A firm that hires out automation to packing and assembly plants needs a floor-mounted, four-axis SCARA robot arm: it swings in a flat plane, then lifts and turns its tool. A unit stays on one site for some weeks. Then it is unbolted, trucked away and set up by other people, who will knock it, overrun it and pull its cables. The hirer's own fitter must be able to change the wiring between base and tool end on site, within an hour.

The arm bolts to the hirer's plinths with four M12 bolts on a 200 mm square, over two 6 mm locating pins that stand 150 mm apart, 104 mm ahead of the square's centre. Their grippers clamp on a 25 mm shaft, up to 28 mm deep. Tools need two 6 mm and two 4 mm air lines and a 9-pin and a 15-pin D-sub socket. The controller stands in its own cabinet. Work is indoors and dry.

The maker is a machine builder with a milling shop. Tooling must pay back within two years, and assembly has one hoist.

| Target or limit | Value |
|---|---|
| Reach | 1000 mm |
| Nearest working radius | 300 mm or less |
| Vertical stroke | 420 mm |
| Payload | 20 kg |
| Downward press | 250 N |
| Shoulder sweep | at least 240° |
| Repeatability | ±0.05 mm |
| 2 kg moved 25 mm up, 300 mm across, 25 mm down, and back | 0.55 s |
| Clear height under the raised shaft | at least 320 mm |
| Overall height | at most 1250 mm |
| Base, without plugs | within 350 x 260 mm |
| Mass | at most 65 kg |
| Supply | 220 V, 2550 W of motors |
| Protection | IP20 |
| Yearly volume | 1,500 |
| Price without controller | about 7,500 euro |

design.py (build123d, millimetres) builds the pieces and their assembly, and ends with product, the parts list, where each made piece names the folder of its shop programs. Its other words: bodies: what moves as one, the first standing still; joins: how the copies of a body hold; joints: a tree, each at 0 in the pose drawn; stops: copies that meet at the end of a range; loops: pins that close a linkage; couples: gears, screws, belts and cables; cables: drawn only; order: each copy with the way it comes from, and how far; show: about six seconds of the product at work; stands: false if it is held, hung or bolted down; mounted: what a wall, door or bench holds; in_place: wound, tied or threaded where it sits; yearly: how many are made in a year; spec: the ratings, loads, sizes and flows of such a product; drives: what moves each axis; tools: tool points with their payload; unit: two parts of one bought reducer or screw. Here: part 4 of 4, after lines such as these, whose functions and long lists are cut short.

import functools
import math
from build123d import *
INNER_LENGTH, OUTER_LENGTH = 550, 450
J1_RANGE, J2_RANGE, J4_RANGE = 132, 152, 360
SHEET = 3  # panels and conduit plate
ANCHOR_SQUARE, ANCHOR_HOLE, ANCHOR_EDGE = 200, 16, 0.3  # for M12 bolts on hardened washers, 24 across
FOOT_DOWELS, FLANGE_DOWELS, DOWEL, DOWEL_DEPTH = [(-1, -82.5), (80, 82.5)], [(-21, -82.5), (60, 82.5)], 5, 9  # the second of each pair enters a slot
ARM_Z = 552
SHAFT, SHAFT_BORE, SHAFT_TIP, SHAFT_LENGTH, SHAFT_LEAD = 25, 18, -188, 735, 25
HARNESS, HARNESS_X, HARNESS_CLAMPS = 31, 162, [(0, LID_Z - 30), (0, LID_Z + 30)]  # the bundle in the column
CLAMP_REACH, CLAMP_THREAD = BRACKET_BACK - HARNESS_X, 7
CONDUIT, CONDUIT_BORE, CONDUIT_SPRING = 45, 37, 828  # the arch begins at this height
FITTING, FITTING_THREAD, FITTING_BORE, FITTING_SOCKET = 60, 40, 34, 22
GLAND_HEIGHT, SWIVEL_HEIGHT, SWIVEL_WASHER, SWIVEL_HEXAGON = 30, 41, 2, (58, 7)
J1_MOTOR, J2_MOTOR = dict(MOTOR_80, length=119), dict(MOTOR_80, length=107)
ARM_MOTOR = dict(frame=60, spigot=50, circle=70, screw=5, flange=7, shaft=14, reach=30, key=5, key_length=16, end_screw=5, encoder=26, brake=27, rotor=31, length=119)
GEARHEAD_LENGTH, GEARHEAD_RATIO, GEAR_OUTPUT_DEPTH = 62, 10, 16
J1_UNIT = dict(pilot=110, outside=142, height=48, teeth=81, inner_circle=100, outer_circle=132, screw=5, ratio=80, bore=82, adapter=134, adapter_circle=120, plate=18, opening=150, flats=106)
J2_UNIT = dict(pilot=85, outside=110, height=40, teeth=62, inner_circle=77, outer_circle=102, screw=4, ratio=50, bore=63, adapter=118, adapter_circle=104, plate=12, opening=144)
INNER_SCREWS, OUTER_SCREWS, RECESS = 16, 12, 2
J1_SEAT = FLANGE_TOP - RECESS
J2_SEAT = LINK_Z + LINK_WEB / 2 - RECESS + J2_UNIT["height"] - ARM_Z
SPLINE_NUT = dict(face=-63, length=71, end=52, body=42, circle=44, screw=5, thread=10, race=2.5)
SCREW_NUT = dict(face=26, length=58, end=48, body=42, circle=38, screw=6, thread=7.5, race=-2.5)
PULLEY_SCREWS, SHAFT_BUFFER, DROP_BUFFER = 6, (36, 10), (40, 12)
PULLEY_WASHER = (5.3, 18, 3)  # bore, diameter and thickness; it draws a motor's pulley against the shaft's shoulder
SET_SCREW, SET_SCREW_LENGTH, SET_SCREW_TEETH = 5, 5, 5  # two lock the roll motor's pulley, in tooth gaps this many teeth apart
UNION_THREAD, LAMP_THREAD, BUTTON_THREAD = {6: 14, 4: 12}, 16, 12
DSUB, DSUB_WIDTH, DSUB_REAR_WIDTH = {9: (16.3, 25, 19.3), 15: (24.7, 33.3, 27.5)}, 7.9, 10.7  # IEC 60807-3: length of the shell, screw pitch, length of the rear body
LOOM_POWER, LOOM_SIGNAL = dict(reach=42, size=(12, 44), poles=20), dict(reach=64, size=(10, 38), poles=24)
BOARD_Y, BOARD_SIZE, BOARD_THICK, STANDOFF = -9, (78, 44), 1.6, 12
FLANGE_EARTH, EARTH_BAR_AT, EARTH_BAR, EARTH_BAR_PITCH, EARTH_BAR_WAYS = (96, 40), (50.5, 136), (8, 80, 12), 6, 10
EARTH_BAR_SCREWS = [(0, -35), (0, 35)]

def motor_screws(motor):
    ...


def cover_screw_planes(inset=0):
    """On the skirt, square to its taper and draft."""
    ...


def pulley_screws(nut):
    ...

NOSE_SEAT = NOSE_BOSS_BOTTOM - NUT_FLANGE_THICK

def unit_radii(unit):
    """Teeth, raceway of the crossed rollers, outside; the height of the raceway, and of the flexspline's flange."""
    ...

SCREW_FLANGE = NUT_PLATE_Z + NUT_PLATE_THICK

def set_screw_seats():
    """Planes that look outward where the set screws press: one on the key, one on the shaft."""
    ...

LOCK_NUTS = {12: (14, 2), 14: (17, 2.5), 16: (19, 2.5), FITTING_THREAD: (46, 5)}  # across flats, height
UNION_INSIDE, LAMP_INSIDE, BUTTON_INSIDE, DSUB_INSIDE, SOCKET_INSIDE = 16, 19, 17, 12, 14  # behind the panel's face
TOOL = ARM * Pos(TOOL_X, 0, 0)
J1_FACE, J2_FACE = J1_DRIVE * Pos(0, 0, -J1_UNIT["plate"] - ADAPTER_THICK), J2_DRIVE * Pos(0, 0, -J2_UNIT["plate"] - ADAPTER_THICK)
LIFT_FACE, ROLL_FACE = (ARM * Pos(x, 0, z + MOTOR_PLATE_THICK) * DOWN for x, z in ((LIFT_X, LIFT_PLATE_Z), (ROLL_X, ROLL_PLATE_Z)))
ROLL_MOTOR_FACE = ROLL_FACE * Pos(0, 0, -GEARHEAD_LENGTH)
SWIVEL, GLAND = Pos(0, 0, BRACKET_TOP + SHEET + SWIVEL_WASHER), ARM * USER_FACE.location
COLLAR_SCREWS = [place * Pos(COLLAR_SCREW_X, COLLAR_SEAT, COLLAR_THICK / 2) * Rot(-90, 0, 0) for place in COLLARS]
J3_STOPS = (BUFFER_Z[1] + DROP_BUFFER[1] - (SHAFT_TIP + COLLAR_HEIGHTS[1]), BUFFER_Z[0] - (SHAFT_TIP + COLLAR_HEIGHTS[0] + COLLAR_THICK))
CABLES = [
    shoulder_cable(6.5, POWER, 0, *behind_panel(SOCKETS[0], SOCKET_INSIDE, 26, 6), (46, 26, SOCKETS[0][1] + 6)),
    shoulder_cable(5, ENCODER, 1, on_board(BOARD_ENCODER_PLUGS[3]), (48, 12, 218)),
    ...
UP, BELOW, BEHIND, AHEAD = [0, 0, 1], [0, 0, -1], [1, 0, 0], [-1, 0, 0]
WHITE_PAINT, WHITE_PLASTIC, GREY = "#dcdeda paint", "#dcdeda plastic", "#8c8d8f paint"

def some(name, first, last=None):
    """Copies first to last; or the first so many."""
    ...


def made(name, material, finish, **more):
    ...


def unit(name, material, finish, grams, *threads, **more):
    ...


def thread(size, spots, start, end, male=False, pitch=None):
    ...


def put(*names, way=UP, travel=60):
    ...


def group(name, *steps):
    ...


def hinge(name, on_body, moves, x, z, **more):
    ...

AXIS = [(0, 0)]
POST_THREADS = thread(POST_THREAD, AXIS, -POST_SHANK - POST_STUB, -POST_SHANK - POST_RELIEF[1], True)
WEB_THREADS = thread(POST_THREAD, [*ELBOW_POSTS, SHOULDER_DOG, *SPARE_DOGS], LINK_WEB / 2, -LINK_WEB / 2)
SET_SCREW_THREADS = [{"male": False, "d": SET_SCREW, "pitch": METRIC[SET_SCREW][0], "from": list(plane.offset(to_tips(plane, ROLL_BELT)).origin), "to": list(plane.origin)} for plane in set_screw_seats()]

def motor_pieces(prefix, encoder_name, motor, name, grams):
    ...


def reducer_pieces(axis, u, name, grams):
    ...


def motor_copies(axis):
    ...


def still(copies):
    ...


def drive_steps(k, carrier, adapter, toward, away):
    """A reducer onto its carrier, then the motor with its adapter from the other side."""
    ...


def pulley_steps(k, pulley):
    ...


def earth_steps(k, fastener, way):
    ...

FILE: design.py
def plug_plate_steps(k, toward):
    """The loom's sockets, with their leads, on the plate in the pedestal (1) or the arm (2); toward: the side of its screws."""
    return [group(f"plug plate {k}", put(f"Plug plate-{k}"), put(f"Loom power socket-{k}", f"Loom signal socket-{k}"), put(some("Loom socket screw", 4 * k - 3, 4 * k))),
            put(f"@plug plate {k}", way=[-v for v in toward]), put(some("Plug plate screw", 2 * k - 1, 2 * k), way=toward)]


def collar_steps(k, way):
    return [put(f"Stop collar-{k}", way=way), put(f"Shaft snap ring-{k}", way=way), put(f"Collar screw, thread lock-{k}", way=list(Plane(COLLAR_SCREWS[k - 1]).z_dir))]


def panel_steps(k, outside, inside, nuts):
    """The user sockets and air unions of the base (1) or the arm (2)."""
    pair = (2 * k - 1, 2 * k)
    return [put(some("Large air union", *pair), some("Small air union", *pair), f"User socket 15-{k}", f"User socket 9-{k}", way=outside),
            put(some("Large lock nut", *pair), nuts, way=inside), put(some("Jack screw", 4 * k - 3, 4 * k), way=outside)]


SCREWS = {
    "ISO4762 M8x20": ["Foot screw"], "ISO4762 M8x25": ["Flange screw"], "ISO4762 M6x25": ["Adapter screw"],
    "ISO4762 M6x20": ["Wave generator screw, thread lock", "Large motor screw", "Bracket screw"], "ISO4762 M6x16": ["Lift pulley screw, thread lock"],
    "ISO4762 M5x30": ["J1 output screw, thread lock"], "ISO4762 M5x25": ["J1 spline screw, thread lock"], "ISO4762 M5x20": ["Nut plate screw", "Eccentric screw"],
    "ISO4762 M5x16": ["Spline bearing screw", "Roll pulley screw, thread lock", "Screw bearing screw", "Plate screw", "Roll motor screw"],
    "ISO4762 M5x12": ["Lift motor screw", "Pulley end screw, thread lock", "Support screw"], "ISO7380 M5x12": ["Gearhead screw"], f"ISO4026 M{SET_SCREW}x{SET_SCREW_LENGTH}": ["Pulley set screw, thread lock"],
    "ISO4762 M4x30": ["J2 output screw, thread lock"], "ISO4762 M4x20": ["J2 spline screw, thread lock"], "ISO4762 M4x16": ["Nose screw", "Collar screw, thread lock"], "ISO4762 M4x10": ["Socket screw"],
    "ISO7380 M4x10": ["End cap screw", "Joint cap screw", "Cover screw", "Conduit plate screw", "Connector panel screw", "Bracket lid screw", "Earth screw", "Earth bar screw"],
    "ISO7380 M4x8": ["Belt lid screw", "User panel screw", "Clamp screw", "Plug plate screw"], "ISO7380 M3x6": ["Board screw", "Holder screw", "Battery cover screw", "Loom socket screw"],
    "ISO7089 M5": ["Plate washer", "J1 output washer"], f"ISO2338 {DOWEL}x16": ["Dowel"], "CLINCH M4": ["Arm clinch nut", "Socket clinch nut"], f"STANDOFF M3x{STANDOFF}": ["Standoff"], "STUD M4x10": ["Earth stud"], "ISO4032 M4": ["Earth nut"],
}
PLATED_SCREWS = ["Flange screw", "Bracket screw", "Nose screw", "Socket screw", *[name for size, names in SCREWS.items() if "7380" in size for name in names]]
ARM_SERVO = "AC servo motor 400 W, 220 V, 1.27 N m, 3000 rpm rated, 6000 rpm at most, 60 frame, with spring-applied brake 1.5 N m 24 V and 23-bit absolute encoder"
GEARHEAD = "planetary gearbox 60 frame, 10 to 1, 15 N m, 24 N m peak, 1500 N radial, backlash 3 arcmin, clamping input hub"
BALL_SCREW = "ball screw spline 25 x 25 lead, hollow, ends ground to order, with rotary screw nut"
BALL_SPLINE = "rotary ball spline nut 25, with flanged angular contact support bearing"
CONDUIT_SET = f"polyamide conduit {CONDUIT} with swivel fittings M{FITTING_THREAD}x1.5"
CLINCHED = {"Panel support-1": ["Arm clinch nut-2", "Arm clinch nut-4", "Earth stud-2"], "Panel support-2": ["Arm clinch nut-1", "Arm clinch nut-3"], "Harness hanger-1": some("Arm clinch nut", 5, 6),
            "Connector panel-1": [*some("Socket clinch nut", 8), *some("Standoff", 4)], "User panel-1": ["Earth stud-1"]}

product = {
    "name": "Four-axis SCARA robot arm, 1000 mm reach, 20 kg",
    "yearly": 1500,
    "pieces": {
        **made("Foot plate", "mild steel S235", "nickel"), **made("Pedestal", "aluminium 6063-T6", WHITE_PAINT), **made("Top flange", "aluminium 6061-T6", "grey anodised aluminium"),
        **made("Shoulder adapter", "aluminium 6061-T6", "aluminium"), **made("Elbow adapter", "aluminium 6061-T6", "aluminium"),
        **made("Inner link", "aluminium 6063-T6", WHITE_PAINT, threads=WEB_THREADS), **made("End cap", "ABS", WHITE_PLASTIC), **made("Joint cap", "ABS", WHITE_PLASTIC),
        **made("Stop post", "alloy steel 42CrMo4", "nickel", threads=POST_THREADS), **made("Stop buffer", "TPU", "black rubber"), **made("Shaft buffer", "TPU", "black rubber"),
        **made("Arm frame", "aluminium A356", GREY), **made("Belt lid", "ABS", WHITE_PLASTIC), **made("Motor plate", "mild steel S235", "zinc steel"), **made("Gearhead plate", "mild steel S235", "zinc steel"),
        **made("Nut plate", "aluminium 6061-T6", "aluminium"), **made("Lift pulley", "aluminium 6061-T6", "dark grey anodised aluminium"), **made("Roll pulley", "aluminium 6061-T6", "dark grey anodised aluminium"),
        **made("Stop collar", "stainless steel 303", "stainless steel"), **made("Nose cover", "ABS", WHITE_PLASTIC), **made("Arm cover", "ABS", WHITE_PLASTIC),
        **made("Panel support", "steel DC01", "zinc steel"), **made("Harness hanger", "steel DC01", "zinc steel"), **made("User panel", "steel DC01", WHITE_PAINT),
        **made("Bracket", "aluminium A356", WHITE_PAINT), **made("Bracket lid", "steel DC01", WHITE_PAINT), **made("Conduit plate", "steel DC01", WHITE_PAINT),
        **made("Connector panel", "steel DC01", "zinc steel"), **made("Junction board", "FR4", "green"), **made("Battery cover", "ABS", WHITE_PLASTIC),
        **made("Shoulder dog", "alloy steel 42CrMo4", "nickel", threads=POST_THREADS), **made("Elbow buffer", "TPU", "black rubber"), **made("Drop buffer", "TPU", "black rubber"),
        **made("Belt eccentric", "free-cutting steel 11SMnPb30", "zinc steel"), **made("Plug plate", "steel DC01", "zinc steel"),
        **{name: {"bought": size, **({"finish": "zinc steel"} if name in PLATED_SCREWS else {})} for size, names in SCREWS.items() for name in names},
        **motor_pieces("J1 motor", "J1 encoder", J1_MOTOR, "AC servo motor 1000 W, 220 V, 3.18 N m, 3000 rpm rated, 6000 rpm at most, 80 frame, with 23-bit absolute encoder", 2600),
        **motor_pieces("J2 motor", "J2 encoder", J2_MOTOR, "AC servo motor 750 W, 220 V, 2.39 N m, 3000 rpm rated, 6000 rpm at most, 80 frame, with 23-bit absolute encoder", 2200),
        **motor_pieces("Arm motor", "Arm motor encoder", ARM_MOTOR, ARM_SERVO, 1100), "Arm motor brake": unit(ARM_SERVO, "steel", "black paint", 380),
        **reducer_pieces("J1", J1_UNIT, "strain wave reducer, high-torque hat unit 32, 80 to 1, 153 N m, 395 N m peak, with crossed roller bearing", 2900),
        **reducer_pieces("J2", J2_UNIT, "strain wave reducer, high-torque hat unit 25, 50 to 1, 51 N m, 127 N m peak, with crossed roller bearing", 1400),
        "Shaft seal": unit("shaft seal DIN3760 A 19 x 35 x 7", "rubber NBR", "black rubber", 8),
        "Wave generator key": unit("round-ended shaft key 6 x 6 x 20, DIN 6885", "steel C45", "bright steel", 5),
        "Pulley key": unit("round-ended shaft key 5 x 5 x 16, DIN 6885", "steel C45", "bright steel", 3),
        "Wave generator washer": unit("large or penny washer ISO7093 M6, 18 x 1.6, zinc steel", "steel", "zinc steel", 3),
        "Pulley washer": unit(f"shaft end washer M5, {PULLEY_WASHER[1]} x {PULLEY_WASHER[2]}", "steel", "zinc steel", 5.5),
        "Gearhead housing": unit(GEARHEAD, "steel", "grey steel", 560, thread(5, motor_screws(ARM_MOTOR), -GEARHEAD_LENGTH, 12 - GEARHEAD_LENGTH), thread(5, motor_screws(ARM_MOTOR), 0, -ARM_MOTOR["flange"])),
        "Gearhead output": unit(GEARHEAD, "steel", "bright steel", 290, thread(5, AXIS, ARM_MOTOR["reach"], ARM_MOTOR["reach"] - 16)),
        "Gearhead input": unit(GEARHEAD, "steel", "bright steel", 80),
        "Tool shaft": unit(BALL_SCREW, "hardened steel", "bright steel", 1300),
        "Screw nut": unit(BALL_SCREW, "bearing steel", "bright steel", 360, thread(6, pulley_screws(SCREW_NUT), SCREW_NUT["face"], SCREW_NUT["face"] + SCREW_NUT["thread"])),
        "Screw nut bearing": unit(BALL_SCREW, "bearing steel", "grey steel", 300),
        "Spline nut": unit(BALL_SPLINE, "bearing steel", "bright steel", 450, thread(5, pulley_screws(SPLINE_NUT), SPLINE_NUT["face"], SPLINE_NUT["face"] - SPLINE_NUT["thread"])),
        "Spline nut bearing": unit(BALL_SPLINE, "bearing steel", "grey steel", 300),
        "Shaft snap ring": unit("round wire snap ring DIN 7993 A25, on a shaft 25, wire 2", "spring steel", "steel, oiled", 1.83),
        "Lift belt": unit("timing belt HTD 5M, 5 mm pitch, 15 wide, endless, 580 long, 116 teeth", "rubber", "black rubber", 30, flexible=True),
        "Roll belt": unit("timing belt HTD 5M, 5 mm pitch, 25 wide, endless, 825 long, 165 teeth, high-power grade", "rubber", "black rubber", 70, flexible=True),
        "Lift motor pulley": unit("timing pulley HTD 5M, 24 teeth, 15 mm belt, bore 14, keyway", "aluminium", "aluminium", 50),
        "Roll motor pulley": unit("timing pulley HTD 5M, 22 teeth, 25 mm belt, bore 14, keyway, two tapped holes M5", "steel", "blackened steel", 150, SET_SCREW_THREADS),
        "Conduit": unit(CONDUIT_SET, "PA6", "black plastic", 330),
        "Conduit swivel": unit(CONDUIT_SET, "PA6", "black plastic", 70, thread(FITTING_THREAD, AXIS, 0, -SHEET - SWIVEL_WASHER - 6, True, 1.5)),
        "Conduit gland": unit(CONDUIT_SET, "PA6", "black plastic", 55, thread(FITTING_THREAD, AXIS, 0, -SHEET - 6, True, 1.5)),
        "Swivel washer": unit(f"nylon sealing washer M{FITTING_THREAD}, 68 x {SWIVEL_WASHER}", "PA6", "white plastic", 6),
        **{name: unit(f"thin panel nut M{size}x{pitch}, hexagon {LOCK_NUTS[size][0]}, {LOCK_NUTS[size][1]} thick, brass", "brass", "nickel", grams, thread(size, AXIS, 0, LOCK_NUTS[size][1], pitch=pitch))
           for name, size, pitch, grams in (("Conduit nut", FITTING_THREAD, 1.5, 25), ("Lamp nut", LAMP_THREAD, 1, 2.5), ("Large lock nut", 14, 1, 2), ("Small lock nut", 12, 1, 1))},
        **{name: unit(f"push-in bulkhead union, {tube} mm air tube, M{UNION_THREAD[tube]}x1, 10 bar", "brass", "nickel", 3 * tube, thread(UNION_THREAD[tube], AXIS, 0, 4 - UNION_INSIDE, True, 1))
           for name, tube in (("Large air union", 6), ("Small air union", 4))},
        **{f"User socket {pins}": unit(f"D-sub panel socket, {pins} pins, 30 V 1 A", "steel", "nickel", pins) for pins in DSUB},
        "Jack screw": unit("D-sub jack screw M3 x 5", "brass", "nickel", 1, thread(3, AXIS, 0, -5, True)),
        "Status lamp": unit("LED signal lamp 16 mm, amber, 24 V 0.5 W", "PC", "#a8500f plastic", 10, thread(LAMP_THREAD, AXIS, 0, 5 - LAMP_INSIDE, True, 1)),
        "Brake release button": unit("panel push button 12 mm, momentary, 24 V 2 A", "PA6", "#7a2a18 plastic", 8, thread(BUTTON_THREAD, AXIS, 0, -12, True, 1)),
        "Power socket": unit("heavy-duty panel housing size 10B with pin insert, 18 poles and earth, 500 V 16 A", "aluminium", "grey paint", 170),
        "Signal socket": unit("heavy-duty panel socket size 10B, 42 poles, 250 V 10 A", "aluminium", "grey paint", 160),
        **{f"Loom {use} {part}": unit(f"crimp {kind}, {size['poles']} poles, {rating}, shrouded, keyed and latched", "PA6", "white plastic", grams)
           for use, size, rating in (("power", LOOM_POWER, "600 V 9 A"), ("signal", LOOM_SIGNAL, "250 V 5 A")) for part, kind, grams in (("socket", "panel receptacle", 12), ("plug", "cable plug", 9))},
        "Earth bar": unit(f"earth bar, {EARTH_BAR_WAYS} spring terminals for 0.75 to 2.5 mm2", "brass", "tin", 50, thread(4, EARTH_BAR_SCREWS, 0, EARTH_BAR[2])),
        **{name: unit(f"toothed lock washer M{size}, DIN 6798 A", "spring steel", "zinc steel", 0.05 * size) for name, size in (("Toothed washer", 4), ("Large toothed washer", 6))},
        "Cell holder": unit("battery holder 1 x AA, with spring contacts and leads", "PP", "black plastic", 6),
        "Backup cell": unit("primary cell ER14505, AA size, 3.6 V 2.4 Ah", "steel", "purple plastic", 18),
        "Harness clamp": unit(f"cable tie saddle with brass M4 insert, and its tie round a {HARNESS} mm bundle", "PA6", "black plastic", 4, thread(4, AXIS, 0, -CLAMP_THREAD)),
        "Grommet": unit("rubber grommet for an 8 mm hole, 8 x 4, 3 mm panel", "rubber", "black rubber", 0.3),
        "Earth terminal": unit("tinned cable lug with 4.3 mm eye, for 2.5 mm2, DIN 46234", "copper", "tin", 1),
        "Earth washer": unit("spring lock washer M4, DIN 127 B, 4.1 x 7.6 x 0.9", "spring steel", "zinc steel", 0.2),
    },
    "bodies": {
        "base": ["Foot plate-1"],
        "J1 rotor": ["J1 motor rotor-1", "J1 wave generator-1", "Wave generator key-1", "Wave generator washer-1", "Wave generator screw, thread lock-1"],
        "inner link": ["Inner link-1", *[f"{axis} {part}-1" for axis in ("J1", "J2") for part in ("flexspline", "crossed roller bearing", "output O-ring")],
                       *some("J1 output screw, thread lock", OUTER_SCREWS), *some("J2 output screw, thread lock", OUTER_SCREWS), *some("End cap", 2), *some("Joint cap", 2), *some("End cap screw", 8), *some("Joint cap screw", 8),
                       *some("J1 output washer", OUTER_SCREWS), *some("Stop post", 2), "Shoulder dog-1", "Stop buffer-1"],
        "J2 rotor": ["J2 motor rotor-1", "J2 wave generator-1", "Wave generator key-2", "Wave generator washer-2", "Wave generator screw, thread lock-2"],
        "outer arm": ["Arm frame-1", "J2 circular spline-1", "J2 seat O-ring-1", "J2 adapter O-ring-1", "Elbow adapter-1", "Shaft seal-2", *some("J2 spline screw, thread lock", INNER_SCREWS),
                      *still(motor_copies("J2") + motor_copies("J3") + motor_copies("J4")), *some("Large motor screw", 5, 8), *some("Adapter screw", 5, 8),
                      "Elbow buffer-1", *some("Dowel", 5, 6), *some("Belt eccentric", 2), *some("Eccentric screw", 2), "Belt lid-1", *some("Belt lid screw", 4), "Spline nut bearing-1", "Screw nut bearing-1", "Nut plate-1",
                      *some("Spline bearing screw", 4), *some("Screw bearing screw", 4), *some("Nut plate screw", 4), "Lift belt-1", "Roll belt-1",
                      "Motor plate-1", "Gearhead plate-1", *some("Plate washer", 8), *some("Plate screw", 8), "Gearhead housing-1", *some("Lift motor screw", 4), *some("Roll motor screw", 4), *some("Gearhead screw", 4),
                      "Nose cover-1", *some("Nose screw", 2), "Arm cover-1", *some("Cover screw", 6), *some("Panel support", 2), *some("Support screw", 4),
                      "User panel-1", *some("User panel screw", 6), *some("Arm clinch nut", 6), "Status lamp-1", "Lamp nut-1", "Brake release button-1", *some("Large air union", 3, 4), *some("Small air union", 3, 4),
                      *some("Large lock nut", 3, 4), *some("Small lock nut", 3, 5), "User socket 15-2", "User socket 9-2", *some("Jack screw", 5, 8),
                      "Conduit gland-1", "Conduit nut-2", "Harness hanger-1", "Harness clamp-3", "Clamp screw-3", *some("Earth stud", 2), *some("Earth nut", 2),
                      *[f"{part}-{k}" for part in ("Toothed washer", "Earth terminal", "Earth washer") for k in (1, 3)],
                      "Plug plate-2", *some("Plug plate screw", 3, 4), *some("Loom socket screw", 5, 8), *[f"Loom {use} {part}-2" for use in ("power", "signal") for part in ("socket", "plug")]],
        "spline nut": ["Spline nut-1", "Roll pulley-1", *some("Roll pulley screw, thread lock", PULLEY_SCREWS), "Shaft buffer-1"],
        "shaft": ["Tool shaft-1", *some("Stop collar", 2), *some("Collar screw, thread lock", 2), *some("Shaft snap ring", 2)],
        "screw nut": ["Screw nut-1", "Lift pulley-1", *some("Lift pulley screw, thread lock", PULLEY_SCREWS), "Drop buffer-1"],
        "J3 rotor": ["Arm motor rotor-1", "Lift motor pulley-1", "Pulley key-1", "Pulley washer-1", "Pulley end screw, thread lock-1"],
        "J4 gear output": ["Gearhead output-1", "Roll motor pulley-1", "Pulley key-2", "Pulley washer-2", "Pulley end screw, thread lock-2", *some("Pulley set screw, thread lock", 2)],
        "J4 rotor": ["Arm motor rotor-2", "Gearhead input-1", "Pulley key-3"],
        "conduit": ["Conduit-1"],
    },
    "joins": [
        *[[pin, "Pedestal-1", "press"] for pin in some("Dowel", 4)], *[[pin, "Arm frame-1", "press"] for pin in some("Dowel", 5, 6)],
        ["Shaft seal-1", "Shoulder adapter-1", "press"], ["Shaft seal-2", "Elbow adapter-1", "press"],
        ["Stop buffer-1", "Shoulder dog-1", "glue"], ["Elbow buffer-1", "Arm frame-1", "glue"], ["Shaft buffer-1", "Spline nut-1", "glue"], ["Drop buffer-1", "Screw nut-1", "glue"],
        *[[f"Loom {use} plug-{k}", f"Loom {use} socket-{k}", "snap"] for use in ("power", "signal") for k in (1, 2)],
        ["Stop collar-1", "Tool shaft-1", "clamp"], ["Stop collar-2", "Tool shaft-1", "clamp"], *[[wire, "Tool shaft-1", "snap"] for wire in some("Shaft snap ring", 2)], ["Backup cell-1", "Cell holder-1", "snap"],
        *[[part, sheet, "press"] for sheet, parts in CLINCHED.items() for part in parts],
    ],
    "joints": [
        hinge("J1", "base", "inner link", 0, J1_SEAT + unit_radii(J1_UNIT)[3], range=[-J1_RANGE, J1_RANGE]),
        hinge("J2", "inner link", "outer arm", -INNER_LENGTH, ARM_Z + J2_SEAT - unit_radii(J2_UNIT)[3], range=[-J2_RANGE, J2_RANGE]),
        hinge("J4", "outer arm", "spline nut", TOOL.position.X, ARM_Z + NOSE_SEAT, range=[-J4_RANGE, J4_RANGE]),
        {"name": "J3", "type": "slide", "on": "spline nut", "moves": "shaft", "at": [TOOL.position.X, 0, ARM_Z + NOSE_SEAT], "axis": UP, "range": list(J3_STOPS)},
        hinge("J1 rotor", "base", "J1 rotor", 0, J1_FACE.position.Z), hinge("J2 rotor", "outer arm", "J2 rotor", -INNER_LENGTH, J2_FACE.position.Z),
        hinge("screw nut", "outer arm", "screw nut", TOOL.position.X, ARM_Z + SCREW_FLANGE), hinge("J3 rotor", "outer arm", "J3 rotor", LIFT_FACE.position.X, LIFT_FACE.position.Z),
        hinge("J4 gear output", "outer arm", "J4 gear output", ROLL_FACE.position.X, ROLL_FACE.position.Z), hinge("J4 rotor", "outer arm", "J4 rotor", ROLL_FACE.position.X, ROLL_MOTOR_FACE.position.Z),
        hinge("conduit swivel", "base", "conduit", 0, SWIVEL.position.Z + SWIVEL_HEIGHT - 10),
    ],
    "stops": [{"joint": "J3", "at": J3_STOPS[0], "between": ["Stop collar-2", "Drop buffer-1"]}, {"joint": "J3", "at": J3_STOPS[1], "between": ["Stop collar-1", "Shaft buffer-1"]}],
    "loops": [{"between": ["conduit", "outer arm"], "at": [-INNER_LENGTH, 0, GLAND.position.Z + GLAND_HEIGHT - 10], "axis": UP}],
    "couples": [
        {"follows": "J1 rotor", "drive": "J1", "ratio": -J1_UNIT["ratio"], "between": ["J1 wave generator-1", "J1 flexspline-1"], "unit": True},
        {"follows": "J2 rotor", "drive": "J2", "ratio": J2_UNIT["ratio"], "between": ["J2 wave generator-1", "J2 flexspline-1"], "unit": True},
        {"follows": "screw nut", "drive": "J3", "ratio": -360 / SHAFT_LEAD, "between": ["Screw nut-1", "Tool shaft-1"], "unit": True},
        {"follows": "J3 rotor", "drive": "screw nut", "between": ["Lift motor pulley-1", "Lift pulley-1"], "belt": "Lift belt-1"},
        {"follows": "J4 gear output", "drive": "J4", "between": ["Roll motor pulley-1", "Roll pulley-1"], "belt": "Roll belt-1"},
        {"follows": "J4 rotor", "drive": "J4 gear output", "ratio": GEARHEAD_RATIO, "between": ["Gearhead input-1", "Gearhead output-1"], "unit": True},
    ],
    # Torques and speeds are each axis's own limits, and are not had together. The controller plans with the payload that is set: with the elbow bent it holds J1 to 300 deg/s
    # at 10 kg and 240 deg/s at 20 kg, which keeps J2 under its peak; at full reach it lifts with 420 N at most, which keeps J1's bearing under 580 N m; and it brakes ahead of the range's ends.
    "drives": [  # J1 and J2 are held to what their reducers bear, J4 to its belt; the motors could give more
        {"joint": "J1", "by": ["J1 motor stator-1", "J1 motor rotor-1"], "rated": 153, "peak": 395, "speed": 360, "brake": False},
        {"joint": "J2", "by": ["J2 motor stator-1", "J2 motor rotor-1"], "rated": 51, "peak": 127, "speed": 600, "brake": False},
        {"joint": "J3", "by": ["Arm motor stator-1", "Arm motor rotor-1"], "rated": 470, "peak": 1000, "speed": 1010, "brake": True, "with": "J4"},
        {"joint": "J4", "by": ["Arm motor stator-2", "Arm motor rotor-2"], "rated": 25, "peak": 45, "speed": 705, "brake": True},
    ],
    "tools": [{"on": "Tool shaft-1", "at": [TOOL.position.X, 0, ARM_Z + SHAFT_TIP], "payload_kg": 20}],
    "cables": CABLES,
    "order": [  # "wound": an endless belt is laid round its large pulley, and the motor's pulley is hooked into it
        put("Foot plate-1"),
        group("pedestal", put("Pedestal-1"), put(some("Dowel", 2), way=BELOW), put(some("Dowel", 3, 4))), put("@pedestal"), put(some("Foot screw", 8), way=BELOW),
        group("shoulder", *drive_steps(1, "Top flange-1", "Shoulder adapter-1", UP, BELOW), *earth_steps(2, "Earth screw-1", BELOW)),
        put("@shoulder", travel=200), put(some("Flange screw", 8)),
        group("link", put("Inner link-1"), put(some("Stop post", 2), travel=80), put("Shoulder dog-1", way=BELOW, travel=80), put("Stop buffer-1", way=BELOW),
              put("End cap-1", way=BEHIND), put(some("End cap screw", 4), way=BEHIND), put("End cap-2", way=AHEAD), put(some("End cap screw", 5, 8), way=AHEAD)),
        put("@link", travel=80), put(some("J1 output washer", OUTER_SCREWS), travel=90), put(some("J1 output screw, thread lock", OUTER_SCREWS), travel=90), put("Joint cap-1"), put(some("Joint cap screw", 4)),
        group("elbow", *drive_steps(2, "Arm frame-1", "Elbow adapter-1", BELOW, UP), put("Elbow buffer-1", way=BELOW), put(some("Dowel", 5, 6))),
        put("@elbow", travel=80), put(some("J2 output screw, thread lock", OUTER_SCREWS), way=BELOW, travel=90), put("Joint cap-2", way=BELOW), put(some("Joint cap screw", 5, 8), way=BELOW),
        put("Spline nut-1", "Spline nut bearing-1", way=BELOW), put(some("Spline bearing screw", 4), way=BELOW), put("Shaft buffer-1", way=BELOW),
        put("Roll pulley-1", travel=110), put(some("Roll pulley screw, thread lock", PULLEY_SCREWS), travel=110),
        group("roll drive", put("Gearhead plate-1"), put("Gearhead housing-1", "Gearhead output-1", "Gearhead input-1"), put(some("Gearhead screw", 4), way=BELOW),
              group("roll motor", put(motor_copies("J4")), put("Pulley key-3", way=BEHIND)), put("@roll motor"), put(some("Roll motor screw", 4), travel=140), *pulley_steps(2, "Roll motor pulley-1"),
              *[put(f"Pulley set screw, thread lock-{k}", way=list(Plane(ROLL_FACE * plane.location).z_dir)) for k, plane in enumerate(set_screw_seats(), 1)]),
        {"put": ["Roll belt-1"], "in_place": "wound"}, put("@roll drive", travel=90), put("Belt eccentric-2", travel=200), put("Eccentric screw-2", travel=200),
        put(some("Plate washer", 5, 8), travel=200), put(some("Plate screw", 5, 8), travel=200),
        group("lift nut", put("Nut plate-1"), put("Screw nut-1", "Screw nut bearing-1", "Tool shaft-1", travel=260), put(some("Screw bearing screw", 4)), put("Drop buffer-1", travel=480),
              put("Lift pulley-1", way=BELOW, travel=240), put(some("Lift pulley screw, thread lock", PULLEY_SCREWS), way=BELOW), {"put": ["Lift belt-1"], "in_place": "wound"}),
        put("@lift nut", travel=260), put(some("Nut plate screw", 4)),
        group("lift drive", put("Motor plate-1"), put(motor_copies("J3")), put(some("Lift motor screw", 4), travel=140), *pulley_steps(1, "Lift motor pulley-1")),
        put("@lift drive"), put("Belt eccentric-1", travel=140), put("Eccentric screw-1", travel=140), put(some("Plate washer", 4), travel=140), put(some("Plate screw", 4), travel=140),
        put("Belt lid-1", way=BELOW, travel=4), put(some("Belt lid screw", 4), way=BELOW),
        group("earthed support", put("Panel support-1"), put(CLINCHED["Panel support-1"][:2], way=BELOW, travel=10), put("Earth stud-2", way=[0, 1, 0]), *earth_steps(3, "Earth nut-2", [0, -1, 0]),
              *plug_plate_steps(2, [0, 1, 0])),
        group("plain support", put("Panel support-2"), put(CLINCHED["Panel support-2"], way=BELOW, travel=10)),
        put("@earthed support", travel=200), put("@plain support", travel=200), put(some("Support screw", 4), travel=220),
        put("Nose cover-1", way=BELOW, travel=130), put(some("Nose screw", 2), way=BELOW, travel=130),
        # The motors' leads are plugged in while the arm is open; the loom joins them later, through the cover's window
        put("Arm cover-1", travel=560), *[put(f"Cover screw-{k}", way=list(plane.z_dir)) for k, plane in enumerate(cover_screw_planes(), 1)],
        *collar_steps(1, BELOW), *collar_steps(2, UP),
        put("Bracket-1", way=BEHIND, travel=240), put(some("Large toothed washer", 4), way=BEHIND, travel=80), put(some("Bracket screw", 4), way=BEHIND, travel=80),
        group("conduit", put("Conduit-1", "Conduit swivel-1", "Conduit gland-1"), put("Swivel washer-1", way=BELOW), put("Conduit plate-1", way=BELOW),
              group("user panel", put("User panel-1"), put("Earth stud-1"), put("Status lamp-1", "Brake release button-1"), *panel_steps(2, UP, BELOW, [*some("Small lock nut", 3, 5), "Lamp nut-1"]),
                    *earth_steps(1, "Earth nut-1", BELOW)),
              put("@user panel", way=BELOW), put(some("Conduit nut", 2), way=BELOW),
              group("hanger", put("Harness hanger-1"), put(CLINCHED["Harness hanger-1"], way=BELOW), put("Harness clamp-3", way=AHEAD), put("Clamp screw-3", way=BEHIND)),
              put("@hanger", way=BELOW), put(some("User panel screw", 5, 6))),
        put("Loom power plug-2", "Loom signal plug-2", travel=130), put("@conduit"), put(some("Toothed washer", 8, 11)), put(some("Conduit plate screw", 4), some("User panel screw", 4)),
        group("service lid", put("Bracket lid-1"), put(some("Harness clamp", 2), way=AHEAD), put(some("Clamp screw", 2), way=BEHIND)),
        put("@service lid", way=BEHIND), put(some("Toothed washer", 4, 7), way=BEHIND), put(some("Bracket lid screw", 4), way=BEHIND),
        group("connector panel", put("Connector panel-1"), put(some("Socket clinch nut", 8), way=AHEAD), put(some("Standoff", 4), "Grommet-1", way=BEHIND),
              *panel_steps(1, BEHIND, AHEAD, some("Small lock nut", 2)), *plug_plate_steps(1, BEHIND),
              put("Power socket-1", "Signal socket-1", "Cell holder-1", way=BEHIND), put(some("Socket screw", 8), some("Holder screw", 2), way=BEHIND),
              put("Earth bar-1", way=AHEAD), put(some("Earth bar screw", 2), way=BEHIND), put("Junction board-1", way=AHEAD), put(some("Board screw", 4), way=AHEAD),
              put("Loom power plug-1", "Loom signal plug-1")),
        put("@connector panel", way=BEHIND, travel=100), put(some("Connector panel screw", 6), way=BEHIND),
        put("Backup cell-1", way=BEHIND), put("Battery cover-1", way=BEHIND), put(some("Battery cover screw", 2), way=BEHIND),
    ],
    "show": [
        {"move": {"J1": 45, "J2": 65}, "seconds": 1}, {"move": {"J3": -300}, "seconds": 0.7}, {"move": {"J3": -20}, "seconds": 0.7},
        {"move": {"J1": -35, "J2": -90, "J4": 180}, "seconds": 1.4}, {"move": {"J3": -300}, "seconds": 0.7}, {"move": {"J3": 0}, "seconds": 0.7},
        {"move": {"J1": 0, "J2": 0, "J4": 0}, "seconds": 1},
    ],
    "stands": False,
    "mounted": ["Foot plate-1"],
    "spec": {"grams": 56000, "volts": 220, "watts": 2550, "ip": 20, "mates": [["Foot plate-1", f"holes {ANCHOR_SQUARE}"]],
             "loads": [{"on": "Tool shaft-1", "newtons": 250, "way": UP, "at": [TOOL.position.X, 0, ARM_Z + SHAFT_TIP]}]},
}
